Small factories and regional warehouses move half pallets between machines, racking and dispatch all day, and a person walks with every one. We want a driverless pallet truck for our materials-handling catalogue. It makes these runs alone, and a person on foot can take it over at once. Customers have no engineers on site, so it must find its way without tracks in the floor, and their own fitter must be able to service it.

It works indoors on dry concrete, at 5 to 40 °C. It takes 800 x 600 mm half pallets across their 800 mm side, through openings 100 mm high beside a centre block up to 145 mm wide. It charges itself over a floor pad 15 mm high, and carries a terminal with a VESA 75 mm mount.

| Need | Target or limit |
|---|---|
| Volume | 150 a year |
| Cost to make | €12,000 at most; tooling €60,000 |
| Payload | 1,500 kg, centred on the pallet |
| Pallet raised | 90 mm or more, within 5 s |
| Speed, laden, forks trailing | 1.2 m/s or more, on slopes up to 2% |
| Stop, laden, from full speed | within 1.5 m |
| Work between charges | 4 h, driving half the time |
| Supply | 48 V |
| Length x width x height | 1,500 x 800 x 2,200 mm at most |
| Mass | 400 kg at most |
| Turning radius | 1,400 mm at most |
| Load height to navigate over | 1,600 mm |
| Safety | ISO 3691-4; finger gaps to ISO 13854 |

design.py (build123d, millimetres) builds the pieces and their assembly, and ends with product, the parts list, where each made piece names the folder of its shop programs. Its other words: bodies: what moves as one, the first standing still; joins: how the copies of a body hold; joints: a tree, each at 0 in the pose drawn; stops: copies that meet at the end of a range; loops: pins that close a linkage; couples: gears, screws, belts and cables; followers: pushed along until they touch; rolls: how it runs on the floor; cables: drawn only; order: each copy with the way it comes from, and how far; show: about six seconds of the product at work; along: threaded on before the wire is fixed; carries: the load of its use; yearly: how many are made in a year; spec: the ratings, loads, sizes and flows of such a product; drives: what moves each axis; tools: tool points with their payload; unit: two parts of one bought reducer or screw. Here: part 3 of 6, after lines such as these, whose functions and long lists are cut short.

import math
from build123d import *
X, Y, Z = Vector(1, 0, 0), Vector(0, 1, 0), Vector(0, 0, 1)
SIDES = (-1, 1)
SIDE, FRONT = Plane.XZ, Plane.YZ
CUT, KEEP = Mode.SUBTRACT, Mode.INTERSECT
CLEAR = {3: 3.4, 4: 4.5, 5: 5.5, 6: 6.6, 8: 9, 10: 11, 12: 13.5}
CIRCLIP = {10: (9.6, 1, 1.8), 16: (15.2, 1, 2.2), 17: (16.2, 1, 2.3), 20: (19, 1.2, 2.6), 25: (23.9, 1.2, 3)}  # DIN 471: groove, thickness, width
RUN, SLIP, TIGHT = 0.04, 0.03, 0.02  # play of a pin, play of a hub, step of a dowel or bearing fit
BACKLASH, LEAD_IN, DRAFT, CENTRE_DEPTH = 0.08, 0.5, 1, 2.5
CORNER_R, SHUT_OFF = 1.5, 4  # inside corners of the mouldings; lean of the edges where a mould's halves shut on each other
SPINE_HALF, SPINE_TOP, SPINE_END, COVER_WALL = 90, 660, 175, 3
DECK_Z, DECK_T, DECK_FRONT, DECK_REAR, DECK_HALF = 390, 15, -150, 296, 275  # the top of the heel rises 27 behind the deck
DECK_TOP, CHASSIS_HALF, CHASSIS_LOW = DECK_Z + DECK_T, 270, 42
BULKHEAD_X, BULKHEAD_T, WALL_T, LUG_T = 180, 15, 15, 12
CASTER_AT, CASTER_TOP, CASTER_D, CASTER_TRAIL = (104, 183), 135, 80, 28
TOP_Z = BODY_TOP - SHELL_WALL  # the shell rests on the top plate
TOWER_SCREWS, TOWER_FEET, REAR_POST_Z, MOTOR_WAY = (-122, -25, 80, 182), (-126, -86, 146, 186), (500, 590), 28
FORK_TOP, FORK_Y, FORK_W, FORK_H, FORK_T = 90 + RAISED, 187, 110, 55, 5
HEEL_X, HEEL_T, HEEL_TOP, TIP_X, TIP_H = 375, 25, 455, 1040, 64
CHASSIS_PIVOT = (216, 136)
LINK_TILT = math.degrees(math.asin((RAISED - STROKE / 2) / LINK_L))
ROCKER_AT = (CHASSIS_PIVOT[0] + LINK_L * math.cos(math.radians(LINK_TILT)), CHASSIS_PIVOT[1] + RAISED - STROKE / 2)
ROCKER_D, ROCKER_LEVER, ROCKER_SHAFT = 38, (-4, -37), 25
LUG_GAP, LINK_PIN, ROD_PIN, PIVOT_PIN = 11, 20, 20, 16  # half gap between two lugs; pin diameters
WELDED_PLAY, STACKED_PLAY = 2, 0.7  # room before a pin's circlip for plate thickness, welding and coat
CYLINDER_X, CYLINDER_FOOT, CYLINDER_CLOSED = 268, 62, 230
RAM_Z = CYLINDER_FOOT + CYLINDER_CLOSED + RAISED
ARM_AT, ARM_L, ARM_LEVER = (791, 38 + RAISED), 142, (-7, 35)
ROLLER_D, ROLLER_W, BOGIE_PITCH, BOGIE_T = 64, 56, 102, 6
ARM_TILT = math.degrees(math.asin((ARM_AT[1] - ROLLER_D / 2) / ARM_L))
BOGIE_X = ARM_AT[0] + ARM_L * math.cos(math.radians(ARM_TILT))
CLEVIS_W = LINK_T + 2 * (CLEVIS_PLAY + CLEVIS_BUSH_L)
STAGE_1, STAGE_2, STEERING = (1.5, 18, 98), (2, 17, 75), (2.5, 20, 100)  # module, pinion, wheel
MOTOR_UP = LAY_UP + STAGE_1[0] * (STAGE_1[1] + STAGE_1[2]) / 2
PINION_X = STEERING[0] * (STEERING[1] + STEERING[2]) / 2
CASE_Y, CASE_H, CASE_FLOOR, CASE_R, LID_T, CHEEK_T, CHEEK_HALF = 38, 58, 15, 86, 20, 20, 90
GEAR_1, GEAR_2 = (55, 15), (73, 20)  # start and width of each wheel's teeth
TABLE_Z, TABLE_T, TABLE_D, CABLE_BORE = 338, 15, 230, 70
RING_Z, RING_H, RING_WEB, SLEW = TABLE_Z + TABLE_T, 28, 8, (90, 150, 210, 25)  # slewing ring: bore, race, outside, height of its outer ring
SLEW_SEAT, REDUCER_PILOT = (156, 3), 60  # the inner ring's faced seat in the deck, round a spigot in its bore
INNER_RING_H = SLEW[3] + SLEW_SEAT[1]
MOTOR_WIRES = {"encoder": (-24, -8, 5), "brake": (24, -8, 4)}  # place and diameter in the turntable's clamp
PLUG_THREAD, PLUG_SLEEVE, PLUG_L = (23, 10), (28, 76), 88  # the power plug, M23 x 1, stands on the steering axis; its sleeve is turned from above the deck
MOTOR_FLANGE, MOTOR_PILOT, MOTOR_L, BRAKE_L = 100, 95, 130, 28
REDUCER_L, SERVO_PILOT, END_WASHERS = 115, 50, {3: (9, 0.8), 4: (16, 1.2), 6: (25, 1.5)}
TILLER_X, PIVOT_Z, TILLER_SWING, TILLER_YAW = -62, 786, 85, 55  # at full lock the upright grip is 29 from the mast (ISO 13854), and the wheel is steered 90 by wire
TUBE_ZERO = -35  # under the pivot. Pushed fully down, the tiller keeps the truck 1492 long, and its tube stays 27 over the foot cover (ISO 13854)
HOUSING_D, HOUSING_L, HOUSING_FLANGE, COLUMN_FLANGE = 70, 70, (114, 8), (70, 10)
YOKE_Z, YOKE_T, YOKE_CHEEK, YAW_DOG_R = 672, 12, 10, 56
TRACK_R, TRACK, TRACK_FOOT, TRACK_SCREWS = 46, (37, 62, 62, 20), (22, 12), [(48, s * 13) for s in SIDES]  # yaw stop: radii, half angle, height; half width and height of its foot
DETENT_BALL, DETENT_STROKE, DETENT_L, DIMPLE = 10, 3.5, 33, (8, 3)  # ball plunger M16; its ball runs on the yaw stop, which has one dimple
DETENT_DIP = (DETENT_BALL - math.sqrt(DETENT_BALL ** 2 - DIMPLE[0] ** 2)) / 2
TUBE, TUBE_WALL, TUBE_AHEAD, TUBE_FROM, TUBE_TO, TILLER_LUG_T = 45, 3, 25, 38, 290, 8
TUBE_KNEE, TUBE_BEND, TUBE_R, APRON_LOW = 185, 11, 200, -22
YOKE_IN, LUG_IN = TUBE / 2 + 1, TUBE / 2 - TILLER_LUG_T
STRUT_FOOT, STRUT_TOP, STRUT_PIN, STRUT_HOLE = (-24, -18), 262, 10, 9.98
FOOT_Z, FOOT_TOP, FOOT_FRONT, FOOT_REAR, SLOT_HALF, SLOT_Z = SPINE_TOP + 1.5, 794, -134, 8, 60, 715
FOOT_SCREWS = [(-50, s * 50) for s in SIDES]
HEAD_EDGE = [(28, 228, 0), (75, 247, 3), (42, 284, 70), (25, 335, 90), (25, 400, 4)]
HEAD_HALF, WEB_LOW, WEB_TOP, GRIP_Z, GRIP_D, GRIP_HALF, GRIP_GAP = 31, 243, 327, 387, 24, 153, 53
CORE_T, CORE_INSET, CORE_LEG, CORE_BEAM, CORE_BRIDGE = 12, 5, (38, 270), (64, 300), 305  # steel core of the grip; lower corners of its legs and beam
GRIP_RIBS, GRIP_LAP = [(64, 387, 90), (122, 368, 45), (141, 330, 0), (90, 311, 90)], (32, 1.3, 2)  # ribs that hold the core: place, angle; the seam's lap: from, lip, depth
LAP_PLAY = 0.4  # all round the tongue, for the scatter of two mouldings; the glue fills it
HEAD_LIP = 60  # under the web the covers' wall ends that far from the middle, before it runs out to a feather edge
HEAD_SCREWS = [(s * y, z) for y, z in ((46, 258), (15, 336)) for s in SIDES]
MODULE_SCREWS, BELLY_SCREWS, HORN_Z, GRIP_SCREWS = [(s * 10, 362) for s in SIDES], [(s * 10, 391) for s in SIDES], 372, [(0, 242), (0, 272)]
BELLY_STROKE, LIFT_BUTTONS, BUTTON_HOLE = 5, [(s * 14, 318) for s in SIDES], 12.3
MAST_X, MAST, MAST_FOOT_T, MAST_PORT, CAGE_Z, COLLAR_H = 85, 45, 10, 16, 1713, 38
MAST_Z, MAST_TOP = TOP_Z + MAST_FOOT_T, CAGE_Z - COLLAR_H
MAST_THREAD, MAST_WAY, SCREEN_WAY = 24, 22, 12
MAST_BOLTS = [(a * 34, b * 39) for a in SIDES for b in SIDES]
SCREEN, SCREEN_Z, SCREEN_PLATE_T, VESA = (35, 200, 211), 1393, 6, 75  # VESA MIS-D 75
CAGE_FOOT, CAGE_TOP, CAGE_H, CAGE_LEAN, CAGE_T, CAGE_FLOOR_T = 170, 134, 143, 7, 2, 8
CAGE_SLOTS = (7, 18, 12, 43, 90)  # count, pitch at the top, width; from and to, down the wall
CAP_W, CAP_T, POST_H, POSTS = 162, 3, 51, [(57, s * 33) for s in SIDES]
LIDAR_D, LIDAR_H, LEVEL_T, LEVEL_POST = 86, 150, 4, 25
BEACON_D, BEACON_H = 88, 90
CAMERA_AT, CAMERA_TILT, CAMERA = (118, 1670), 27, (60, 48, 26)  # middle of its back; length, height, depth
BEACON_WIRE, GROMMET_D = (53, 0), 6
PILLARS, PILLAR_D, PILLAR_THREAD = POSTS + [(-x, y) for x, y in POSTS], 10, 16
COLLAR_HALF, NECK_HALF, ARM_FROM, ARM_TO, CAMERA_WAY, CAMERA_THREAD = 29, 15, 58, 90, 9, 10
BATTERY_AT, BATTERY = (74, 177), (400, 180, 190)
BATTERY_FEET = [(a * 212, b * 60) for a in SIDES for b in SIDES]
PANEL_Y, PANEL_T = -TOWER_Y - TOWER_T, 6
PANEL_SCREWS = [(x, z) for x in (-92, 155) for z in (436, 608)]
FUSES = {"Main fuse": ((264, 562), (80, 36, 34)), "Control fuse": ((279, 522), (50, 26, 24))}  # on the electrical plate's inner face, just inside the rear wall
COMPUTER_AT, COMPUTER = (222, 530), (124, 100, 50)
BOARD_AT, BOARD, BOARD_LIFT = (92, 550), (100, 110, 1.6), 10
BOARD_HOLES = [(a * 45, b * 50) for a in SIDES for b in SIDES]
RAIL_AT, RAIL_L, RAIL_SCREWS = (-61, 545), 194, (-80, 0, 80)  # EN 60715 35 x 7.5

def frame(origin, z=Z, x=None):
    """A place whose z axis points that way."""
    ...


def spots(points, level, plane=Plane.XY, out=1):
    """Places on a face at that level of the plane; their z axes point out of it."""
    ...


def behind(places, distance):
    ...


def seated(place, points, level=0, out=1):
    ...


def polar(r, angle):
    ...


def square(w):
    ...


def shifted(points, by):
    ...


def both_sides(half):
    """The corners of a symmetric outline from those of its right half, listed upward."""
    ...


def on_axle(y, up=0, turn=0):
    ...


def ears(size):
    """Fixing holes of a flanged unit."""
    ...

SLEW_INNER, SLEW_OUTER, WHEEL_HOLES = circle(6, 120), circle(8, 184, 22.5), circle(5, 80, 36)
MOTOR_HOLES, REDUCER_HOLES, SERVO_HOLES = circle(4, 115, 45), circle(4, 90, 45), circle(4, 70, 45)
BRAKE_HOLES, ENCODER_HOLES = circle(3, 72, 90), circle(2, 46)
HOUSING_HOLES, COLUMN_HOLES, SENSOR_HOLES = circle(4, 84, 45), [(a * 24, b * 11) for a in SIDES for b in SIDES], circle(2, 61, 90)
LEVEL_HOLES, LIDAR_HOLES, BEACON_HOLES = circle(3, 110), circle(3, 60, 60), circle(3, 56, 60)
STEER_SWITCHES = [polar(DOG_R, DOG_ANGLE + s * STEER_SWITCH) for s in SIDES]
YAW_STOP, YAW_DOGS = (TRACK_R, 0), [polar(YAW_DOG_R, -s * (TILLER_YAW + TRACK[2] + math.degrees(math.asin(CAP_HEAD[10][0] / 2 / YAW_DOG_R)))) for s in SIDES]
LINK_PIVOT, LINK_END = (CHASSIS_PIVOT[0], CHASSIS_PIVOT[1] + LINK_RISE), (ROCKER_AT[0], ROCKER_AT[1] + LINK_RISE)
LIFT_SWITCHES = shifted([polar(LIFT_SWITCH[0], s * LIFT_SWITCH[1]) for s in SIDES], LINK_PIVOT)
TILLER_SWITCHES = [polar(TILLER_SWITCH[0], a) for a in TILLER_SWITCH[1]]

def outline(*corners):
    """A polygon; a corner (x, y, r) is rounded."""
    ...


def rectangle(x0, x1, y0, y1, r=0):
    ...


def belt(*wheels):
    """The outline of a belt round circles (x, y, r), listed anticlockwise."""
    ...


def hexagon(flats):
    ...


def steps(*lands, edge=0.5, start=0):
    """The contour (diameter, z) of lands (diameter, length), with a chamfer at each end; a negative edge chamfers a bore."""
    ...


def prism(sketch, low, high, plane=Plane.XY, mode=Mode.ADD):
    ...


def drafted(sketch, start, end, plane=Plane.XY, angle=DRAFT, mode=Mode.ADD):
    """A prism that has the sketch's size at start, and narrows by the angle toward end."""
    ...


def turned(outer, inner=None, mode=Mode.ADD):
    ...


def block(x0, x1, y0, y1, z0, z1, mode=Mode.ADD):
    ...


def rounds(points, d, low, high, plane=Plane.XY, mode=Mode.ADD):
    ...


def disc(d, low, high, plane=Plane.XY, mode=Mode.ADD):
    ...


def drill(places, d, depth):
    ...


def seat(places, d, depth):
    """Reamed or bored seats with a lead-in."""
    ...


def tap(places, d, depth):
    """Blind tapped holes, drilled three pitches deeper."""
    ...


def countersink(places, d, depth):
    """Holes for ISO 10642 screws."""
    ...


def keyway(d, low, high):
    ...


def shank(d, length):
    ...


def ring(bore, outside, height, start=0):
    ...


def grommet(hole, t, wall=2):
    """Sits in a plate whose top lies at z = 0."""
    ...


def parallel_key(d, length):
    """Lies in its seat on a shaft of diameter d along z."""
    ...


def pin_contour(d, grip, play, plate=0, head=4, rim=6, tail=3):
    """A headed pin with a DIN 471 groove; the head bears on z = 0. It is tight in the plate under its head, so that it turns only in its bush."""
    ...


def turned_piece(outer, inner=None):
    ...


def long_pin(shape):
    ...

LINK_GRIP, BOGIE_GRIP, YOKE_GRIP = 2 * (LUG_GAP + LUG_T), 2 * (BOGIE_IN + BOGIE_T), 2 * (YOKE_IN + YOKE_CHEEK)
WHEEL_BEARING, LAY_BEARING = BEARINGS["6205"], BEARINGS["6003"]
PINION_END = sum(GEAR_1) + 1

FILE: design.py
def make_cable_clamp():
    """Grips the leads of encoder and brake in the turntable, so that no twist reaches their plugs, and lets the power plug through; the turntable's top lies at z = 0."""
    with BuildPart() as part:
        add(grommet(CABLE_BORE, TABLE_T))
        disc(CABLE_BORE - 2, -7, 1.5)
        disc(PLUG_SLEEVE[0] + 2, -7, 1.5, mode=CUT)
        for x, y, d in MOTOR_WIRES.values():
            rounds([(x, y)], d, -7, 1.5, mode=CUT)
    return part.part


def make_slewing_outer():
    with BuildPart() as part:
        add(ring(SLEW[1] + 0.5, SLEW[2], SLEW[3]))
        drill(spots(SLEW_OUTER, SLEW[3]), CLEAR[8], SLEW[3])
        drill(spots(SLEW_OUTER, SLEW[3]), 14, 9)
    return part.part


def make_slewing_inner():
    """Hangs from z = 0."""
    with BuildPart() as part:
        add(ring(*SLEW[:2], INNER_RING_H, -INNER_RING_H))
        drill(spots(SLEW_INNER, 0), 12, INNER_RING_H)
    return part.part


POWER_SOCKET = frame((0, 52, -CASE_Y), Y)


def make_motor_plug():
    """Keyed; its sleeve screws into the motor's socket at z = 0, and its gland grips the cable."""
    (d, depth), (sleeve, length) = PLUG_THREAD, PLUG_SLEEVE
    with BuildPart() as part:
        turned([*shank(d, depth), (d, 0), (sleeve, 0), (sleeve, length - 1), (sleeve - 2, length), (22, length), (22, PLUG_L - 4), (16, PLUG_L)])
    return part.part


def make_traction_stator():
    """Its flange bears on z = 0, the body lies toward -z."""
    with BuildPart() as part:
        prism(rectangle(*[s * MOTOR_FLANGE / 2 for s in SIDES] * 2, 6), -10, 0)
        disc(MOTOR_PILOT, 0, 3)
        turned(steps((96, MOTOR_L - 10), edge=0, start=-MOTOR_L))
        block(-16, 16, 38, POWER_SOCKET.position.Y, -CASE_Y - 18, 18 - CASE_Y)  # power socket, sunk so that the motor slides out under the turntable
        drill([POWER_SOCKET], PLUG_THREAD[0], PLUG_THREAD[1] + 2)
        turned(steps((12.2, 14), (52, MOTOR_L - 28), (17.2, 18), edge=0, start=-MOTOR_L), mode=CUT)
        drill(spots(MOTOR_HOLES, 0), CLEAR[8], 10)
        drill(spots(BRAKE_HOLES, -MOTOR_L, out=-1), 5, 12)
    return part.part


ROTOR_END, OUTPUT_END = PINION_END - CASE_Y - 0.5, RING_Z - DECK_TOP + 0.5  # each shaft ends inside its pinion, which a screw draws against the shoulder


def make_traction_rotor():
    seat_l = GEAR_1[1] + 1.5
    with BuildPart() as part:
        turned(steps((12, 12), (12 + TIGHT, BRAKE_L - 1.2), (12, 14.2), (51, MOTOR_L - 28.4), (17, 14.2 + ROTOR_END - seat_l), (12 + TIGHT, seat_l), edge=0.3, start=-MOTOR_L - BRAKE_L - 10.8))
        add(Pos(0, 0, ROTOR_END - 8) * parallel_key(12, 14))
        add(Pos(0, 0, -MOTOR_L - BRAKE_L / 2 + 2) * parallel_key(12, 18))  # for the brake's hub
        drill([Pos(0, 0, ROTOR_END)], 4, 10)
    return part.part


def make_motor_brake():
    """Its back bears on z = 0."""
    with BuildPart() as part:
        turned(steps((86, BRAKE_L), edge=1.5), steps((27, 5.8), (61, 4.4), (27, BRAKE_L - 10.2), edge=0))
        drill(spots(BRAKE_HOLES, BRAKE_L), CLEAR[5], BRAKE_L)
        drill(spots(BRAKE_HOLES, BRAKE_L), 10, 6)
        drill(spots(ENCODER_HOLES, BRAKE_L), 3, 8)
    return part.part


def make_brake_hub():
    """The keyed hub with its friction disc, in the brake's coordinates."""
    with BuildPart() as part:
        turned(steps((26, 4), (60, 4), (26, 12), start=2), steps((12, 20), edge=-0.3, start=2))
        keyway(12, 0, BRAKE_L)
    return part.part


ENCODER_SCREW = frame((0, -10, 6), -Y)


def make_encoder_hub():
    with BuildPart() as part:
        add(ring(12 + TIGHT, 20, 10, 1))
        drill([ENCODER_SCREW], 4, 6)
    return part.part


def make_motor_encoder():
    with BuildPart() as part:
        prism(belt(*[(x, 0, 5) for x, _ in ENCODER_HOLES]), 0, 2)
        turned([(38, 0), (38, 13), (36, 14)])
        disc(21, 0, 11.5, mode=CUT)
        drill([ENCODER_SCREW * Pos(0, 0, 10)], 5, 12)
        drill(spots(ENCODER_HOLES, 2), CLEAR[3], 2)
    return part.part


COUPLING_SCREW = frame((13, 0, REDUCER_L - 10), X)


def make_reducer_housing():
    with BuildPart() as part:
        prism(rectangle(-40, 40, -40, 40, 6), 0, 12)
        disc(REDUCER_PILOT, -3, 0)
        disc(76, 12, REDUCER_L - 20)
        prism(rectangle(-30, 30, -30, 30, 8), REDUCER_L - 20, REDUCER_L)
        turned(steps((25.2, 43), (60, 46), (27, REDUCER_L - 89.5), (SERVO_PILOT + 0.05, 3.5), edge=0, start=-3), mode=CUT)
        drill([COUPLING_SCREW * Pos(0, 0, 18)], 8, 20)
        drill(spots(REDUCER_HOLES, 12), CLEAR[6], 12)
        drill(spots(SERVO_HOLES, REDUCER_L), 4, 12)
    return part.part


def make_reducer_output():
    seat_l = RING_H - 0.5
    with BuildPart() as part:
        turned(steps((20 + TIGHT, seat_l), (25, 40.1 - OUTPUT_END - seat_l), (59, 45.8), edge=0.5, start=OUTPUT_END))
        add(Pos(0, 0, OUTPUT_END + seat_l / 2) * parallel_key(20, 22))
        drill([frame(Z * OUTPUT_END, -Z)], 6, 16)
    return part.part


def make_reducer_input():
    with BuildPart() as part:
        turned(steps((26, REDUCER_L - 90.5), edge=0, start=86.5))
        disc(14, REDUCER_L - 26, REDUCER_L, mode=CUT)
        drill([COUPLING_SCREW], 5, 8)
    return part.part


def make_steering_stator():
    with BuildPart() as part:
        prism(rectangle(-30, 30, -30, 30, 4), 0, 8)
        turned([(58, 8), (58, 76), (52, 78), (52, 96), (48, 98)])  # the absolute encoder is under the cap
        disc(SERVO_PILOT, -3, 0)
        block(-40, -24, -10, 10, 40, 74)  # plugs
        turned(steps((14.2, 13), (32, 60), edge=0, start=-3), mode=CUT)
        drill(spots(SERVO_HOLES, 8), CLEAR[4], 8)
    return part.part


def make_steering_rotor():
    with BuildPart() as part:
        turned(steps((14, 35.2), (31, 59.6), edge=0.4, start=-25))
    return part.part


# Tiller

HOUSING_TOP, HOUSING_SEAT = HOUSING_FLANGE[1], (WHEEL_BEARING[1] - TIGHT, WHEEL_BEARING[2])
HOUSING_SHAPE = (steps((HOUSING_D, HOUSING_L), HOUSING_FLANGE, start=-HOUSING_L),
                 steps(HOUSING_SEAT, (46, HOUSING_L + HOUSING_TOP - 2 * WHEEL_BEARING[2]), HOUSING_SEAT, edge=-0.5, start=-HOUSING_L))
COLUMN_TOP, COLUMN_TAIL, COLUMN_SEAT, COLUMN_BORE, SENSOR_L = YOKE_Z - TOP_Z, 32, 25.01, 13, 24
COLUMN_SHAPE = (steps((COLUMN_SEAT, COLUMN_TAIL - 1.3), (CIRCLIP[25][0], 1.3), (COLUMN_SEAT, HOUSING_L + HOUSING_TOP), (32, COLUMN_TOP - COLUMN_FLANGE[1] - HOUSING_TOP), COLUMN_FLANGE, start=-HOUSING_L - COLUMN_TAIL),
                steps((COLUMN_BORE, COLUMN_TOP + HOUSING_L + COLUMN_TAIL), edge=0, start=-HOUSING_L - COLUMN_TAIL))
TILLER_PIN_SHAPE, STRUT_PIN_SHAPE = pin_contour(PIVOT_PIN, YOKE_GRIP, WELDED_PLAY, YOKE_CHEEK, head=3, tail=2), pin_contour(STRUT_PIN, YOKE_GRIP, WELDED_PLAY, YOKE_CHEEK, head=3, rim=4, tail=2)
STRUT_SPACER_L, STRUT_EYES = 9, (10, 20)
STRUT_SPACER_SHAPE = steps((14, STRUT_SPACER_L)), steps((STRUT_PIN + 0.2, STRUT_SPACER_L), edge=0)


def make_tiller_housing():
    with BuildPart() as part:
        turned(*HOUSING_SHAPE)
        countersink(spots(HOUSING_HOLES, HOUSING_TOP), 6, HOUSING_TOP)
        drill(spots(TRACK_SCREWS, HOUSING_TOP), CLEAR[8], HOUSING_TOP)
        tap(spots(SENSOR_HOLES, -HOUSING_L, out=-1), 3, 8)
    return part.part


TRACK_THREAD = 12.5


def track_outline():
    inner, outer, half, _ = TRACK
    with BuildSketch() as sketch:
        with BuildLine():
            arcs = [CenterArc((0, 0), r, -half, 2 * half) for r in (inner, outer)]
            for end in (0, 1):
                Line(arcs[0] @ end, arcs[1] @ end)
        make_face()
    return sketch.sketch


def make_yaw_stop():
    """A hardened sector on a foot: the detent's ball runs on its top, and the dogs meet its ends."""
    height, (half, foot) = TRACK[3], TRACK_FOOT
    with BuildPart() as part:
        prism(track_outline(), -height / 2, height / 2)
        for s in SIDES:
            block(0, TRACK[1], *sorted((s * half, s * TRACK[1])), -height / 2, foot - height / 2, CUT)
        drill(spots([YAW_STOP], height / 2), *DIMPLE)
        tap(spots(TRACK_SCREWS, -height / 2, out=-1), 8, TRACK_THREAD)
    return part.part


def make_tiller_column():
    with BuildPart() as part:
        turned(*COLUMN_SHAPE)
        drill(spots(COLUMN_HOLES, COLUMN_TOP), 6, COLUMN_FLANGE[1])
    return part.part


def make_angle_sensor():
    """Hangs from z = 0."""
    with BuildPart() as part:
        turned([(54, -SENSOR_L), (54, -4), (HOUSING_D, -4), (HOUSING_D, 0)], steps((33.4, SENSOR_L - 3), (53, 3), edge=0, start=-SENSOR_L))
        drill(spots(SENSOR_HOLES, 0), CLEAR[3], 4)
    return part.part


HUB_SCREW = frame((16.5, 0, 4 - COLUMN_TAIL), X)


def make_angle_sensor_hub():
    with BuildPart() as part:
        add(ring(COLUMN_SEAT + TIGHT, 33, COLUMN_TAIL - 4, -COLUMN_TAIL))
        drill([HUB_SCREW], 4, 6)
    return part.part


def make_yoke_base():
    with BuildPart() as part:
        prism(rectangle(-60, 60, -58, 58, 8), 0, YOKE_T)
        disc(14, 0, YOKE_T, mode=CUT)
        drill(spots(COLUMN_HOLES, YOKE_T), CLEAR[6], YOKE_T)
        drill(spots(YAW_DOGS, YOKE_T), 10, YOKE_T)
        drill(spots([YAW_STOP], YOKE_T), 16, YOKE_T)
        drill(spots(FOOT_SCREWS, YOKE_T), 4, YOKE_T)
    return part.part


def make_detent_body():
    """Its tip lies at z = 0."""
    r = DETENT_BALL / 2
    with BuildPart() as part:
        turned(steps((16, DETENT_L), edge=1.2))
        with Locations(Z * (r - DETENT_STROKE), Z * r):
            Sphere(r + 0.02, mode=CUT)
        disc(2 * r + 0.04, r - DETENT_STROKE, r, mode=CUT)
        prism(hexagon(8), DETENT_L - 6, DETENT_L, mode=CUT)
    return part.part


def make_yoke_cheek():
    low = YOKE_Z + YOKE_T - PIVOT_Z
    with BuildPart() as part:
        prism(outline((-38, low), (34, low), (34, -25, 20), (16, 20, 16), (-16, 20, 16), (-38, -10, 14)), 0, YOKE_CHEEK)
        seat(spots([(0, 0)], YOKE_CHEEK), PIVOT_PIN, YOKE_CHEEK)
        seat(spots([STRUT_FOOT], YOKE_CHEEK), STRUT_PIN, YOKE_CHEEK)
        drill(spots(TILLER_SWITCHES, YOKE_CHEEK), 8, YOKE_CHEEK)
    return part.part


def make_tiller_lug():
    """Drawn about the pivot, the tube along y. The strut's pin ends the swing in its slot."""
    r, first = math.hypot(*STRUT_FOOT), math.degrees(math.atan2(STRUT_FOOT[1], STRUT_FOOT[0]))
    front, rear = -TUBE_AHEAD - TUBE / 2, -TUBE_AHEAD + TUBE / 2
    with BuildPart() as part:
        prism(belt((0, 0, 17), (rear, TUBE_FROM, 0), (front, TUBE_FROM, 0), (front + 4, APRON_LOW, 4), (*STRUT_FOOT, 13)), 0, TILLER_LUG_T)
        with BuildSketch():
            with BuildLine() as path:
                CenterArc((0, 0), r, first - TILLER_SWING, TILLER_SWING)
            SlotArc(path.edges()[0], STRUT_PIN + 0.3)
        extrude(amount=TILLER_LUG_T, mode=CUT)
        seat(spots([(0, 0)], TILLER_LUG_T), PIVOT_PIN + 2, TILLER_LUG_T)
    return part.part


def make_tiller_apron():
    """Carries the tube's front wall down between the lugs."""
    with BuildPart() as part:
        prism(rectangle(-LUG_IN, LUG_IN, APRON_LOW, TUBE_FROM), 0, TUBE_WALL)
    return part.part


TUBE_TANGENT = TUBE_R * math.tan(math.radians(TUBE_BEND / 2))
BENT = Pos(0, 0, TUBE_KNEE) * Rot(0, TUBE_BEND, 0) * Pos(0, 0, -TUBE_KNEE)  # the tube above its knee

def make_tiller_tube():
    w = TUBE / 2
    with BuildPart() as part:
        with BuildLine() as path:
            FilletPolyline((0, 0, TUBE_FROM - TUBE_ZERO), (0, 0, TUBE_KNEE), (BENT * Pos(0, 0, TUBE_TO)).position, radius=TUBE_R)
        with BuildSketch(Plane.XY.offset(TUBE_FROM - TUBE_ZERO)):
            RectangleRounded(TUBE, TUBE, 2 * TUBE_WALL)
            RectangleRounded(TUBE - 2 * TUBE_WALL, TUBE - 2 * TUBE_WALL, TUBE_WALL, mode=CUT)
        sweep(path=path.line)
        drill([BENT * frame((0, w, STRUT_TOP), Y)], STRUT_HOLE, TUBE)
        drill([BENT * p for p in spots(GRIP_SCREWS, w, FRONT)], 3, TUBE)
    return part.part


def make_tiller_pin():
    return long_pin(TILLER_PIN_SHAPE)


def make_strut_pin():
    return long_pin(STRUT_PIN_SHAPE)


def make_strut_spacer():
    return turned_piece(*STRUT_SPACER_SHAPE)


def make_strut_barrel():
    """Hangs from its eye."""
    with BuildPart() as part:
        turned([(13, -145), (15, -144), (15, -22), (9, -18), (9, -6)])
        disc(17, -STRUT_EYES[1] / 2, STRUT_EYES[1] / 2, SIDE)
        turned(steps((6.1, 10), (13, 60), edge=0, start=-145), mode=CUT)
        disc(STRUT_PIN + 0.1, -10, 10, SIDE, CUT)
    return part.part


def make_strut_rod():
    """Stands on its eye."""
    with BuildPart() as part:
        turned(steps((9, 10), (6, 106), (12.9, 6), edge=0, start=6))
        disc(17, -STRUT_EYES[0] / 2, STRUT_EYES[0] / 2, SIDE)
        disc(STRUT_PIN + 0.1, -10, 10, SIDE, CUT)
    return part.part


FOOT_BOSSES, FOOT_SEAT = shifted(FOOT_SCREWS, (TILLER_X, 0)), YOKE_Z + YOKE_T
SLOT_RIM_R = 0.8  # under the slot's rim; behind, two walls meet there in a wedge, so the slot's rear wall is thinner against sink


def foot_solid(t=0):
    """The tiller's foot filled in, t under its skin."""
    with BuildPart() as slot:
        drafted(rectangle(FOOT_FRONT - 10, TILLER_X + 38 + 0.55 * t, -SLOT_HALF - t, SLOT_HALF + t, 2 + t), SLOT_Z - t, FOOT_TOP, angle=-DRAFT)
        fillet(slot.faces().sort_by(Axis.Z)[0].edges(), CORNER_R + t)
    with BuildPart() as part:
        drafted(rectangle(FOOT_FRONT - 5, FOOT_REAR + 5, t - SPINE_HALF, SPINE_HALF - t), FOOT_Z, FOOT_TOP)  # sides and slot have draft
        prism(outline((FOOT_FRONT + t, FOOT_Z), (FOOT_REAR - t, FOOT_Z), (FOOT_REAR - 24 - t, FOOT_TOP - t, 46 - t), (FOOT_FRONT + 18 + t, FOOT_TOP - t, 2 if t else 4)), -SPINE_HALF, SPINE_HALF, SIDE, KEEP)
        fillet([e for e in part.edges() if abs(e.center().Y) > SLOT_HALF and e.center().Z > FOOT_Z + 1], CORNER_R if t else 2.5)
        add(slot.part, mode=CUT)
        if t:
            fillet(part.edges(Select.NEW), SLOT_RIM_R)
        for at in FOOT_BOSSES:
            drafted(Pos(at) * Face(Wire.make_circle(4 + 0.7 * t)), FOOT_SEAT + COVER_WALL - t, SLOT_Z, angle=-DRAFT, mode=CUT)
    return part.part


def make_foot_cover():
    with BuildPart() as part:
        add(foot_solid())
        add(foot_solid(COVER_WALL), mode=CUT)
        window = [(TILLER_X - TUBE_AHEAD - TUBE / 2 - 1, YOKE_IN + 1), (TILLER_X - 40, YOKE_IN + 1), (TILLER_X - 40, SLOT_HALF - 3), (TILLER_X + 35, SLOT_HALF - 3)]
        drafted(outline(*window, *((x, -y) for x, y in reversed(window))), SLOT_Z, SLOT_Z - COVER_WALL, angle=-3, mode=CUT)  # the yoke rises through the slot's floor
        drill(spots(FOOT_BOSSES, FOOT_SEAT + COVER_WALL), CLEAR[4], COVER_WALL)
    return part.part


def head_outline(inset=0):
    with BuildSketch() as sketch:
        add(outline(*both_sides(HEAD_EDGE)))
        if inset:
            offset(amount=-inset, kind=Kind.INTERSECTION)
    return sketch.sketch


HEAD_WALL, WEB_HALF, CRADLE, CRADLE_DRAFT, CRADLE_ENDS = 2.5, GRIP_D / 2, TUBE / 2 + 0.2, 0.6, (234, TUBE_TO - 4)


def grip_plan(t):
    """Both loops and the web under them, as one ring."""
    edge = lambda inset: outline(*both_sides([(68 - 0.3 * inset, WEB_LOW + inset, max(16 - inset, 0)), (GRIP_HALF - inset, 293 + 0.55 * inset, 50 - inset), (GRIP_HALF - inset, GRIP_Z + WEB_HALF - inset, 76 - inset)]))
    with BuildSketch() as hand:
        add(edge(GRIP_D - t))
        add(rectangle(-GRIP_HALF, GRIP_HALF, 0, WEB_TOP - t), mode=CUT)
        fillet(hand.vertices().group_by(Axis.Y)[0], 6 + t)
    return edge(t) - hand.sketch


def grip_gap(t):
    """Where the head parts the two loops."""
    return rectangle(-GRIP_GAP - t, GRIP_GAP + t, GRIP_Z - GRIP_D, GRIP_Z + GRIP_D)


def core_plan(room=0):
    """A bar in each loop, a beam through the web, and two legs astride the tube, with shoulders that sit on its end."""
    (leg_y, leg_z), (beam_y, beam_z), w, seat_y = CORE_LEG, CORE_BEAM, CRADLE - room, (TUBE - TUBE_WALL) / 2 - room
    half = [(seat_y, CORE_BRIDGE - room, 4), (seat_y, TUBE_TO - room), (w, TUBE_TO - room), (w, leg_z - room), (leg_y + room, leg_z - room, 6), (beam_y + room, beam_z - room, 20), (GRIP_HALF, beam_z - room), (GRIP_HALF, GRIP_Z + GRIP_D)]
    with BuildSketch() as sketch:
        add(grip_plan(0))
        offset(amount=room - CORE_INSET, kind=Kind.INTERSECTION)
        add(outline(*both_sides(half)), mode=KEEP)
        add(grip_gap(CORE_INSET - room), mode=CUT)
    return sketch.sketch


def make_grip_core():
    """Welded on the tube, it carries both handles: 700 N on one gives 165 MPa. The strut's spacers go in under its bridge."""
    with BuildPart() as part:
        prism(core_plan(), 0, CORE_T)
    return part.part


def grip_cradle(t):
    """Lies round the tube, under the covers; the mould's halves shut on its open ends."""
    h, r = CRADLE + COVER_WALL - t, CORNER_R + COVER_WALL - t
    (low, high), lean = (CRADLE_ENDS[0] - t, TUBE_TO + 1.2) if t else CRADLE_ENDS, h * math.tan(math.radians(SHUT_OFF))
    with BuildPart() as part:
        prism(outline((0, -h - CRADLE_DRAFT), (h, -h, r), (h, h, r), (0, h + CRADLE_DRAFT)), low, high)
        prism(outline((0, low), (h, low + lean), (h, high - lean), (0, high)), -2 * h, 2 * h, SIDE, KEEP)
    return part.part


def grip_solid(t=0):
    """Half of the grip filled in, t under its skin."""
    w = CRADLE + COVER_WALL - t + CRADLE_DRAFT
    with BuildPart() as part:
        drafted(grip_plan(t), 0, WEB_HALF - t, FRONT, 2)
        fillet(part.faces().sort_by(Axis.X)[-1].edges(), 10 - t)  # two hollow halves with a seam and a narrow flat
        drafted(grip_gap(t), 0, WEB_HALF, FRONT, -2, CUT)
        if t:
            fillet([e for e in part.edges(Select.NEW) if e.center().X > 0.1], CORNER_R)
        for s in SIDES if t else ():
            drafted(rectangle(*sorted((s * (w - 1), s * (w + 2.2))), WEB_LOW, CORE_LEG[1] - 4), 0, WEB_HALF, FRONT, -1.5, CUT)
            for y, z, angle in GRIP_RIBS:
                drafted(Pos(s * y, z) * Rot(0, 0, s * angle) * rectangle(-15, 15, -0.9, 0.9), 0, WEB_HALF, FRONT, -DRAFT, CUT)
        add(grip_cradle(t))
        if not t:
            fillet([e for e in part.edges(Select.NEW) if abs(e.center().Y) > CRADLE and e.center().X > 0.1], CORNER_R)
        for at in HEAD_SCREWS[:2] if t else ():
            drafted(Pos(at) * Face(Wire.make_circle(4)), 0, WEB_HALF, FRONT, -1.5, CUT)
    return part.part


def grip_seam(s, outer, inner, start):
    """A strip of the seam on that side, between two depths under the skin, from that far off the middle."""
    plan = lambda t: grip_plan(t) - grip_gap(t)
    return (plan(outer) - plan(inner)) & rectangle(*sorted((s * start, s * GRIP_HALF)), WEB_LOW, GRIP_Z + GRIP_D)


def grip_tongue():
    start, lip, depth = GRIP_LAP
    with BuildPart() as part:
        prism(grip_seam(1, lip + LAP_PLAY, COVER_WALL, start + 2 * LAP_PLAY), -depth, 0, FRONT)
    return part.part


def make_grip_half():
    """A cover on the core. The tongue of one side is glued into the rebate of the other half."""
    start, lip, depth = GRIP_LAP
    with BuildPart() as part:
        add(grip_solid())
        add(grip_solid(COVER_WALL), mode=CUT)
        drafted(core_plan(0.2), 0, CORE_T / 2 + 0.1, FRONT, mode=CUT)
        prism(grip_seam(-1, lip, COVER_WALL + 1.5 * LAP_PLAY, start), 0, depth + 0.2, FRONT, CUT)
        add(grip_tongue())
        for at in HEAD_SCREWS[:2]:
            drafted(Pos(at) * Face(Wire.make_circle(2.2)), 0, WEB_HALF, FRONT, mode=CUT)
        drill(spots(GRIP_SCREWS, CRADLE + COVER_WALL, FRONT), CLEAR[3], COVER_WALL)
    return part.part


def head_cover(s, wing):
    """The cover on that side of the grip; its wings stand that far from the middle."""
    span = lambda a, b: sorted((s * a, s * b))
    plan = lambda t: outline((0, -90), (s * (wing - t), -90), (s * (HEAD_HALF - t), -30), (s * (HEAD_HALF - t), 30), (s * (wing - t), 90), (0, 90))
    w = TUBE / 2
    with BuildPart() as hollow:
        prism(head_outline(3), *span(0, HEAD_HALF), FRONT)
        prism(plan(HEAD_WALL), 200, 420, mode=KEEP)
        rounds(HEAD_SCREWS, 10, *span(0, HEAD_HALF), FRONT, CUT)
    with BuildPart() as part:
        prism(head_outline(), *span(0, HEAD_HALF), FRONT)
        chamfer(part.faces().sort_by(Axis.X)[-1 if s > 0 else 0].edges(), 1.5)
        prism(plan(0), 200, 420, mode=KEEP)
        add(hollow.part, mode=CUT)
        block(*span(0, WEB_HALF), -90, 90, WEB_LOW - 0.3, WEB_TOP + 0.3, CUT)
        for side in SIDES:
            block(*span(0, WEB_HALF), *sorted((side * HEAD_LIP, side * 90)), HEAD_EDGE[0][1], WEB_LOW, CUT)
        block(*span(0, w + 0.8), -w - 0.5, w + 0.5, 220, CRADLE_ENDS[0] - 1, CUT)
        block(*span(0, HEAD_HALF - 3), -19.2, 19.2, 390, 410, CUT)
        rounds([(0, GRIP_Z)], 9, -30, 30, SIDE, CUT)
    return part.part


def make_head_front():
    with BuildPart() as part:
        add(head_cover(-1, HEAD_HALF - 3))
        drill(spots(HEAD_SCREWS, 0, FRONT), 2.8, HEAD_HALF - 6)
        drill(spots([(0, HORN_Z)], -HEAD_HALF, FRONT, -1), BUTTON_HOLE, COVER_WALL)
    return part.part


def make_head_rear():
    with BuildPart() as part:
        add(head_cover(1, WEB_HALF + 5))
        rounds(MODULE_SCREWS, 8, 17, HEAD_HALF - 2, FRONT)
        block(HEAD_HALF - 3, HEAD_HALF - 2, -16, 16, GRIP_Z - 2, HEAD_EDGE[-1][1] - 1.5)
        drill(spots(HEAD_SCREWS, HEAD_HALF, FRONT), 4, HEAD_HALF)
        drill(spots(HEAD_SCREWS, HEAD_HALF, FRONT), 7, HEAD_HALF - WEB_HALF - 4)
        drill(spots(MODULE_SCREWS + BELLY_SCREWS, HEAD_HALF, FRONT), CLEAR[3], HEAD_HALF)
        drill(spots(LIFT_BUTTONS, HEAD_HALF, FRONT), BUTTON_HOLE, COVER_WALL)
    return part.part


THROTTLE_SWING, THROTTLE_SHAFT, THROTTLE_FLAT, WING_Y, WING_W, WING_DISH, WING_SEAT = 30, 8, 3, 27, 23, 0.6, 8.06
WING_FAN, WING_TILT, WING_RIM = (0, -6, 36), 35, (29, 45, 4, 1.2)  # the fan points that far forward of the tube; its raised rim: radius, half angle, width, height
SHAFT_TIPS = [frame(Y * s * (WING_Y + WING_W - WING_DISH - 0.3), Y * s) for s in SIDES]


def make_throttle_module():
    """About its shaft, which lies on y; the shaft's vane ends the swing in a sector."""
    with BuildPart() as part:
        prism(rectangle(-17, 17, -35, 11, 2), -19, 19, SIDE)
        disc(THROTTLE_SHAFT + 0.1, -20, 20, SIDE, CUT)
        prism(outline((0, 0), *(polar(16, a - 90) for a in (-THROTTLE_SWING - 10, 0, THROTTLE_SWING + 10))), -4.1, 4.1, SIDE, CUT)
        drill(spots(shifted(MODULE_SCREWS, (0, -GRIP_Z)), 17, FRONT), 3, 9)
    return part.part


def make_throttle_shaft():
    end = SHAFT_TIPS[1].position.Y
    with BuildPart() as part:
        disc(THROTTLE_SHAFT, -end, end, SIDE)
        prism(outline((0, 0), *(polar(13, a - 90) for a in (-10, 10))), -4, 4, SIDE)
        for s in SIDES:
            with Locations(Rot(0, WING_TILT, 0)):
                block(-5, 5, *sorted((s * WING_Y, s * end)), THROTTLE_FLAT - SLIP, THROTTLE_SHAFT, CUT)
        drill(SHAFT_TIPS, 3, 9)
    return part.part


def butterfly_solid(t=0):
    """Filled in, t under its skin; its open side lies on z = 0."""
    (*middle, fan), (r, half, width, height) = WING_FAN, WING_RIM
    with BuildSketch() as rim:
        with BuildLine() as path:
            CenterArc(middle, r, -90 - half, 2 * half)
        SlotArc(path.edges()[0], width)
    with BuildPart() as part:
        drafted(belt((0, 0, 25 - t), (-24, -20, 9 - t), (*middle, fan - t), (24, -20, 9 - t)), 0, WING_W - t, angle=1.5)
        fillet(part.faces().sort_by(Axis.Z)[-1].edges(), 4 - t)
        if not t:
            drafted(rim.sketch, WING_W, WING_W + height, angle=30)
        drafted(Face(Wire.make_circle(6 if t else 18)), 0 if t else WING_W - WING_DISH, WING_W, angle=-1.5 if t else -30, mode=CUT)
    return part.part


def make_butterfly():
    with BuildPart() as part:
        add(butterfly_solid())
        add(butterfly_solid(COVER_WALL), mode=CUT)
        with BuildSketch():
            Circle(WING_SEAT / 2)
            add(rectangle(-5, 5, THROTTLE_FLAT, THROTTLE_SHAFT), mode=CUT)
        extrude(amount=WING_W, mode=CUT)
    return part.part


HEAD_TOP = HEAD_EDGE[-1][1]
BELLY_GUIDE, BELLY_LIP = (HEAD_HALF - 3, 16, HEAD_TOP + 10), (18, HEAD_TOP + 7)  # half length, half width, top; half width and underside of the lip that keeps the pad


def make_belly_switch():
    (x, y, top), (lip, under) = BELLY_GUIDE, BELLY_LIP
    with BuildPart() as part:
        block(18, x, -y, y, GRIP_Z - 2, HEAD_TOP)
        block(-x, x, -y, y, HEAD_TOP, under)
        block(-x, x, -lip, lip, under, top)
        drill(spots(BELLY_SCREWS, x, FRONT), 3, 8)
    return part.part


def make_belly_pad():
    """A saddle that slides down over the head."""
    (x, y, top), (lip, under) = BELLY_GUIDE, BELLY_LIP
    with BuildPart() as part:
        prism(outline((-36, HEAD_TOP, 3), (36, HEAD_TOP, 3), (32, HEAD_TOP + 20, 12), (-32, HEAD_TOP + 20, 12)), -25.5, 25.5, SIDE)
        fillet([e for face in part.faces().filter_by(Axis.Y) for e in face.edges()], 2.5)
        block(-HEAD_HALF - 0.5, HEAD_HALF + 0.5, -WING_Y, WING_Y, HEAD_TOP, HEAD_TOP + BELLY_STROKE + 0.5, CUT)
        block(-x - 0.1, x + 0.1, -y - 0.1, y + 0.1, HEAD_TOP, under, CUT)
        block(-x - 0.1, x + 0.1, -lip - 0.1, lip + 0.1, under, top + BELLY_STROKE, CUT)
    return part.part


def make_horn_button():
    with BuildPart() as part:
        prism(outline(*both_sides([(7, -24, 5), (19, 17, 5)])), 0, 5)
        chamfer(part.faces().sort_by(Axis.Z)[-1].edges(), 1.5)
        disc(12, -11, 0)
    return part.part


# Mast

MAST_PORTS = square(2 * MAST_PORT)
T_NUTS = [(0, s * 28) for s in SIDES]


def mast_section():
    """45 x 45 with four 6 mm T-slots, four screw ports and a cable duct."""
    w = MAST / 2
    with BuildSketch() as sketch:
        RectangleRounded(MAST, MAST, 3)
        with PolarLocations(0, 4):
            add(outline(*both_sides([(6, w - 6.5), (6, w - 2), (3.1, w - 2), (3.1, w + 1)])), mode=CUT)
        add(outline(*both_sides([(7.5, -13.5), (13.5, -7.5), (13.5, 7.5), (7.5, 13.5)])), mode=CUT)
        with Locations(*MAST_PORTS):
            Circle(2.5, mode=CUT)
    return sketch.sketch


def make_mast():
    length = MAST_TOP - MAST_Z
    with BuildPart() as part:
        prism(mast_section(), 0, length)
        drill(spots(MAST_PORTS, length) + spots(MAST_PORTS, 0, out=-1), 6, MAST_THREAD)
        drill(spots([(0, SCREEN_Z - MAST_Z)], -MAST / 2, FRONT, -1), SCREEN_WAY, MAST / 2)  # cable hole
    return part.part


def make_mast_foot():
    with BuildPart() as part:
        prism(rectangle(-50, 50, -55, 55, 12), 0, MAST_FOOT_T)
        disc(MAST_WAY, 0, MAST_FOOT_T, mode=CUT)
        rounds([(PINION_X - MAST_X, 0)], 2 * MOTOR_WAY, 0, MAST_FOOT_T, mode=CUT)
        countersink(spots(MAST_PORTS, 0, out=-1), 6, MAST_FOOT_T)
        countersink(spots(MAST_BOLTS, MAST_FOOT_T), 10, MAST_FOOT_T)
    return part.part


def make_t_nut():
    with BuildPart() as part:
        block(-5.5, 5.5, -10, 10, -4, 0)
        block(-2.9, 2.9, -10, 10, 0, 1.5)
        disc(5, -4, 1.5, mode=CUT)
    return part.part


def make_screen_plate():
    with BuildPart() as part:
        prism(rectangle(-48, 48, -48, 48, 8), 0, SCREEN_PLATE_T)
        disc(14, 0, SCREEN_PLATE_T, mode=CUT)
        countersink(spots(T_NUTS, SCREEN_PLATE_T), 5, SCREEN_PLATE_T)
        drill(spots(square(VESA), SCREEN_PLATE_T), CLEAR[4], SCREEN_PLATE_T)
    return part.part


def display_outline():
    return rectangle(7 - SCREEN[1] / 2, SCREEN[1] / 2 - 7, 9 - SCREEN[2] / 2, SCREEN[2] / 2 - 7, 1)


def make_screen_case():
    """Its back lies at z = 0."""
    depth, w, h = SCREEN
    with BuildPart() as part:
        prism(rectangle(-w / 2, w / 2, -h / 2, h / 2, 4), 0, depth)
        chamfer(part.faces().sort_by(Axis.Z)[-1].edges(), 1)
        prism(display_outline(), depth - 3, depth, mode=CUT)
        drill(spots(square(VESA), 0, out=-1), 4, 10)
    return part.part


def make_screen_display():
    with BuildPart() as part:
        prism(display_outline(), SCREEN[0] - 3, SCREEN[0] - 0.5)
    return part.part


def make_cage_floor():
    w = CAGE_FOOT / 2
    with BuildPart() as part:
        prism(rectangle(-w, w, -w, w, 2), 0, CAGE_FLOOR_T)
        disc(MAST_WAY, 0, CAGE_FLOOR_T, mode=CUT)
        drill(spots(MAST_PORTS, CAGE_FLOOR_T), CLEAR[6], CAGE_FLOOR_T)
        drill(spots(LEVEL_HOLES, CAGE_FLOOR_T), 5, CAGE_FLOOR_T)
        countersink(spots(PILLARS, 0, out=-1), 4, CAGE_FLOOR_T)
    return part.part


CAGE_BEND = 90 - CAGE_LEAN
CAGE_FLAT = CAGE_TOP / 2 - 2 * CAGE_T * math.tan(math.radians(CAGE_BEND / 2))  # from the middle to where the bends begin
CAGE_RELIEF, PILLAR_L = CAGE_FLAT - CAGE_T / 2, CAGE_H - CAGE_T - CAGE_FLOOR_T


def cage_top():
    with BuildSketch() as sketch:
        Rectangle(2 * CAGE_FLAT, 2 * CAGE_RELIEF)
        Rectangle(2 * CAGE_RELIEF, 2 * CAGE_FLAT)
        Circle(LIDAR_D / 2 + 2, mode=CUT)
        with Locations(*PILLARS):
            Circle(CLEAR[4] / 2, mode=CUT)
        with Locations(BEACON_WIRE):
            Circle(GROMMET_D / 2, mode=CUT)
    return sketch.sketch


def cage_wall():
    """One slotted wall; x runs down it from the end of its bend."""
    count, pitch, width, start, end = CAGE_SLOTS
    lean = math.radians(CAGE_LEAN)
    length = (PILLAR_L - CAGE_T - 0.3) / math.cos(lean)
    half = lambda x: CAGE_FLAT + CAGE_T * math.cos(lean) + x * math.sin(lean) - 0.2  # a slit stays between two folded walls
    with BuildSketch() as sketch:
        add(outline((0, -half(0)), (length, -half(length)), (length, half(length)), (0, half(0))))
        for k in range(-(count // 2), count // 2 + 1):
            a, b = k * pitch, k * pitch * half(end) / half(start)
            add(outline((start, a - width / 2, 2), (end, b - width / 2, 2), (end, b + width / 2, 2), (start, a + width / 2, 2)), mode=CUT)
    return sketch.sketch


def make_lidar_cage():
    """Drawn from the underside of its floor."""
    pivot = Pos(CAGE_FLAT, 0, CAGE_H - 2 * CAGE_T)
    with BuildPart() as side:
        revolve(Location(FRONT) * rectangle(-CAGE_RELIEF, CAGE_RELIEF, CAGE_T, 2 * CAGE_T), Axis.Y, CAGE_BEND)
        prism(cage_wall(), CAGE_T, 2 * CAGE_T, Plane.XY.rotated((0, CAGE_BEND, 0)))
    with BuildPart() as part:
        prism(cage_top(), CAGE_H - CAGE_T, CAGE_H)
        with PolarLocations(0, 4):
            add(pivot * side.part)
    return part.part


def make_cage_pillar():
    with BuildPart() as part:
        disc(PILLAR_D, 0, PILLAR_L)
        tap([frame((0, 0, 0), -Z), frame(Z * PILLAR_L)], 4, PILLAR_THREAD)
    return part.part


POST_D, POST_WALL = 8, 1.5


def make_cap_post():
    return ring(POST_D - 2 * POST_WALL, POST_D, POST_H)


def make_lidar_cap():
    w = CAP_W / 2
    with BuildPart() as part:
        prism(rectangle(-w, w, -w, w, 2), 0, CAP_T)
        disc(14, 0, CAP_T, mode=CUT)
        drill(spots(POSTS + BEACON_HOLES, CAP_T), CLEAR[4], CAP_T)
    return part.part


def make_levelling_plate():
    with BuildPart() as part:
        prism(belt(*[(x, y, 9) for x, y in LEVEL_HOLES]), 0, LEVEL_T)
        disc(LIDAR_D, 0, LEVEL_T)
        disc(26, 0, LEVEL_T, mode=CUT)
        drill(spots(LEVEL_HOLES + LIDAR_HOLES, LEVEL_T), CLEAR[5], LEVEL_T)
    return part.part


def make_lidar():
    d, h = LIDAR_D, LIDAR_H
    with BuildPart() as part:
        turned([(d - 12, 0), (d - 12, h - 62), (d, h - 56), (d, h - 46), (d - 3, h - 45), (d - 3, h - 14), (d, h - 13), (d, h - 1), (d - 2, h)])
        drill(spots(LIDAR_HOLES, 0, out=-1), 5, 10)
    return part.part


def make_beacon():
    with BuildPart() as part:
        revolve(SIDE * outline((0, 0), (BEACON_D / 2, 0), (BEACON_D / 2, 5), (0.32 * BEACON_D, BEACON_H, 21), (0, BEACON_H)), Axis.Z)
        drill(spots(BEACON_HOLES, 0, out=-1), 4, 9)
    return part.part


def camera_seat(s):
    """The middle of a side camera's back, about the cage's floor; z is its line of sight."""
    return Rot(0, 0, 90 - 90 * s) * frame((0, CAMERA_AT[0], CAMERA_AT[1] - CAGE_Z), (0, *polar(1, -CAMERA_TILT)))


CAMERA_SCREWS, COLLAR_BORE = [(s * 22, -7) for s in SIDES], 25
CAMERA_WAYS = [frame(camera_seat(s).position, camera_seat(s).position + Z * (COLLAR_H / 2 + 1)) for s in SIDES]


def camera_arm_outline():
    """Seen along x: a collar on the mast, and on each side an arm with a tilted pad."""
    pad = lambda v, back=0: tuple((camera_seat(1) * Pos(0, v, -back)).position)[1:]
    low = pad(12)[1]
    return outline(*both_sides([(ARM_FROM, -COLLAR_H, 8.5), (ARM_FROM, low), pad(12), pad(-14), pad(-14, 15), (ARM_TO, low + 24, 8.5), (ARM_TO, 0)]))


def make_camera_arm():
    with BuildPart() as part:
        prism(camera_arm_outline(), -COLLAR_HALF, COLLAR_HALF, FRONT)
        for a, b in square(2):
            block(*sorted((a * NECK_HALF, a * COLLAR_HALF)), *sorted((b * COLLAR_HALF, b * ARM_FROM)), -2 * COLLAR_H, 0, CUT)
        disc(COLLAR_BORE, -COLLAR_H, 0, mode=CUT)
        drill(spots(MAST_PORTS, 0), CLEAR[6], COLLAR_H)
        tap([p for s in SIDES for p in seated(camera_seat(s), CAMERA_SCREWS)], 4, CAMERA_THREAD)
        drill(behind(CAMERA_WAYS, 2), CAMERA_WAY, CAMERA_AT[0])  # cable ways
    return part.part


def make_side_camera():
    length, height, depth = CAMERA
    with BuildPart() as part:
        prism(rectangle(-length / 2, length / 2, -height / 2, height / 2, 3), 0, depth)
        chamfer(part.faces().sort_by(Axis.Z)[-1].edges(), 1)
        prism(rectangle(-22, 22, 2, 18, 7), depth - 1, depth, mode=CUT)  # window
        drill(spots(CAMERA_SCREWS, depth), CLEAR[4], depth)
        drill(spots(CAMERA_SCREWS, depth), 7.5, 4)
    return part.part


# Electrics

def make_battery():
    length, width, height = BATTERY
    with BuildPart() as part:
        prism(rectangle(-length / 2, length / 2, -width / 2, width / 2, 6), 0, height)
        prism(rectangle(-length / 2 - 22, length / 2 + 22, -75, 75, 6), 0, 4)
        rounds([(x, -60) for x in (160, 186)], 14, height, height + 10)  # M8 terminals
        block(130, 150, -70, -50, height, height + 8)  # socket for CAN and the key switch
        block(171, 197, -width / 2 - 8, -width / 2, 145, 165)  # charge port
        drill(spots(BATTERY_FEET, 4), CLEAR[8], 4)
    return part.part


def flanged_unit(size, screw, fins=0, studs=0):
    """A unit on a 3 mm base plate, with a row of sockets or power studs on top."""
    length, width, height = size
    with BuildPart() as part:
        prism(rectangle(-length / 2 - 12, length / 2 + 12, -width / 2, width / 2, 3), 0, 3)
        prism(rectangle(-length / 2, length / 2, -width / 2, width / 2, 3), 3, height - 8)
        for k in range(fins):
            x = (k - (fins - 1) / 2) * (length - 14) / (fins - 1)
            block(x - 1.5, x + 1.5, 3 - width / 2, width / 2 - 24, height - 8, height)
        if fins:
            block(8 - length / 2, length / 2 - 8, width / 2 - 18, width / 2 - 4, height - 8, height)
        if studs:
            rounds([(s * length / 4, 0) for s in SIDES], 12, height - 8, height)
        drill(spots(ears(size), 3), CLEAR[screw], 3)
    return part.part


FUSE_SCREWS = [hole for at, size in FUSES.values() for hole in shifted(ears(size), at)]


def make_electrical_plate():
    with BuildPart() as part:
        prism(outline((-158, 420, 6), (-66, 420, 3), (-66, 482, 10), (126, 482, 10), (126, 420, 3), (298, 420, 6), (298, 480, 10), (320, 480, 6), (320, 588, 6), (172, 588, 10), (172, 620, 6), (-158, 620, 6)), 0, PANEL_T)
        drill(spots(PANEL_SCREWS, PANEL_T), CLEAR[6], PANEL_T)
        drill(spots(shifted(ears(COMPUTER), COMPUTER_AT) + FUSE_SCREWS + [(RAIL_AT[0] + x, RAIL_AT[1]) for x in RAIL_SCREWS], PANEL_T), 4, PANEL_T)
        drill(spots(shifted(BOARD_HOLES, BOARD_AT), PANEL_T), 3, PANEL_T)
    return part.part


def make_din_rail():
    with BuildPart() as part:
        prism(outline(*both_sides([(13.5, 0), (13.5, 6.5), (17.5, 6.5), (17.5, 7.5), (12.5, 7.5), (12.5, 1)])), -RAIL_L / 2, RAIL_L / 2, FRONT)
        drill(spots([(x, 0) for x in RAIL_SCREWS], 1), CLEAR[4], 1)
    return part.part


def rail_unit(width, depth):
    """Clips over the rail's lips."""
    with BuildPart() as part:
        prism(rectangle(-45, 45, 4, depth, 3), -width / 2, width / 2, FRONT)
        prism(outline(*both_sides([(16.8, 3), (16.8, 6.5), (17.5, 6.5), (17.5, 7.5)])), -width / 2, width / 2, FRONT, CUT)
        for y in (-21.5, -17.4):
            block(-width / 2, width / 2, y, y + 2.5, 3 if y < -20 else 7, 30, CUT)  # the lower catch is a spring leaf
        for s in SIDES:
            block(3 - width / 2, width / 2 - 3, s * 34 - 6, s * 34 + 6, depth, depth + 6)  # plug-in terminals
    return part.part


def make_io_board():
    length, width, thickness = BOARD
    with BuildPart() as part:
        prism(rectangle(-length / 2, length / 2, -width / 2, width / 2, 2), 0, thickness)
        drill(spots(BOARD_HOLES, thickness), 3.2, thickness)
    return part.part


# Where things stand

def swing(at, angle):
    """A frame in the side view, turned anticlockwise."""
    return Pos(at[0], 0, at[1]) * Rot(0, -angle, 0)


def in_side_view(place):
    return place.position.X, place.position.Z


def on_y(at, y, way=1):
    return frame((at[0], y, at[1]), Y * way)


def pin_place(at, y, way, grip):
    return on_y(at, y - way * grip / 2, way)


FORKS = [s * FORK_Y for s in SIDES]
LUG_YS = [y + s * (LUG_GAP + LUG_T / 2) for y in FORKS for s in SIDES]
ROCKER, LINK, ARM = swing(ROCKER_AT, LINK_TILT), swing(LINK_END, LINK_TILT), swing(ARM_AT, -ARM_TILT)
ROD_HEEL, ROD_TIP = in_side_view(ROCKER * swing(ROCKER_LEVER, 0)), in_side_view(ARM * swing(ARM_LEVER, 0))
ROD_TILT = math.degrees(math.atan2(ROD_TIP[1] - ROD_HEEL[1], ROD_TIP[0] - ROD_HEEL[0]))
CLEVIS, EYE = swing(ROD_HEEL, ROD_TILT), swing(ROD_TIP, ROD_TILT)
BOGIE_AT = (BOGIE_X, ROLLER_D / 2)
ROLLERS = [((BOGIE_X + s * BOGIE_PITCH / 2, ROLLER_D / 2), y) for y in FORKS for s in SIDES]
ROLLER_BEARINGS = [on_y(at, y + s * ROLLER_W / 2, -s) for at, y in ROLLERS for s in SIDES]
ROLLER_AXLES = [pin_place(at, y, 1 if y < 0 else -1, BOGIE_GRIP) for at, y in ROLLERS]
LINK_PINS = [pin_place(at, s * FORK_Y, -s, LINK_GRIP) for at in (CHASSIS_PIVOT, LINK_PIVOT, LINK_END) for s in SIDES]
LINK_PINS += [pin_place((CYLINDER_X, z), 0, -1, LINK_GRIP) for z in (CYLINDER_FOOT, RAM_Z)]
ROD_PINS = [pin_place(at, s * FORK_Y, s, CLEVIS_W) for at in (ROD_HEEL, ROD_TIP) for s in SIDES]
TIPS = [Pos(TIP_X - FORK_T, y, FORK_TOP) * Location(FRONT) for y in FORKS]
CASTERS = [Pos(CASTER_AT[0], s * CASTER_AT[1], CASTER_TOP) for s in SIDES]
CASTER_AXLE = (CASTER_AT[0] + CASTER_TRAIL, CASTER_D / 2)
MOTOR = on_axle(CASE_Y, MOTOR_UP)
BRAKE = MOTOR * Pos(0, 0, -MOTOR_L) * Rot(0, 180, 0)
ENCODER = BRAKE * Pos(0, 0, BRAKE_L)
MOTOR_PLUG = MOTOR * POWER_SOCKET
ROTOR_TURN, PINION_TURN = 90 + 180 / STAGE_1[1], 180 / STEERING[1]  # a gap faces the mating tooth
REDUCER = Pos(PINION_X, 0, DECK_TOP)
SERVO = REDUCER * Pos(0, 0, REDUCER_L)
SWITCHES = [*spots(STEER_SWITCHES, DECK_Z), *(on_y(at, FORK_Y - LUG_GAP, -1) for at in LIFT_SWITCHES),
            *(on_y(at, s * YOKE_IN, s) for s, at in zip(SIDES, shifted(TILLER_SWITCHES, (TILLER_X, PIVOT_Z))))]
SWITCH_NUTS = [p * Pos(0, 0, t) for p, t in zip(SWITCHES, 2 * [DECK_T] + 2 * [LUG_T] + 2 * [YOKE_CHEEK])]
COLUMN, YOKE, PIVOT = Pos(TILLER_X, 0, TOP_Z), Pos(TILLER_X, 0, YOKE_Z), (TILLER_X, PIVOT_Z)
TILLER, DETENT = swing(PIVOT, 0), COLUMN * Pos(*YAW_STOP, HOUSING_TOP + TRACK[3] - DETENT_DIP)
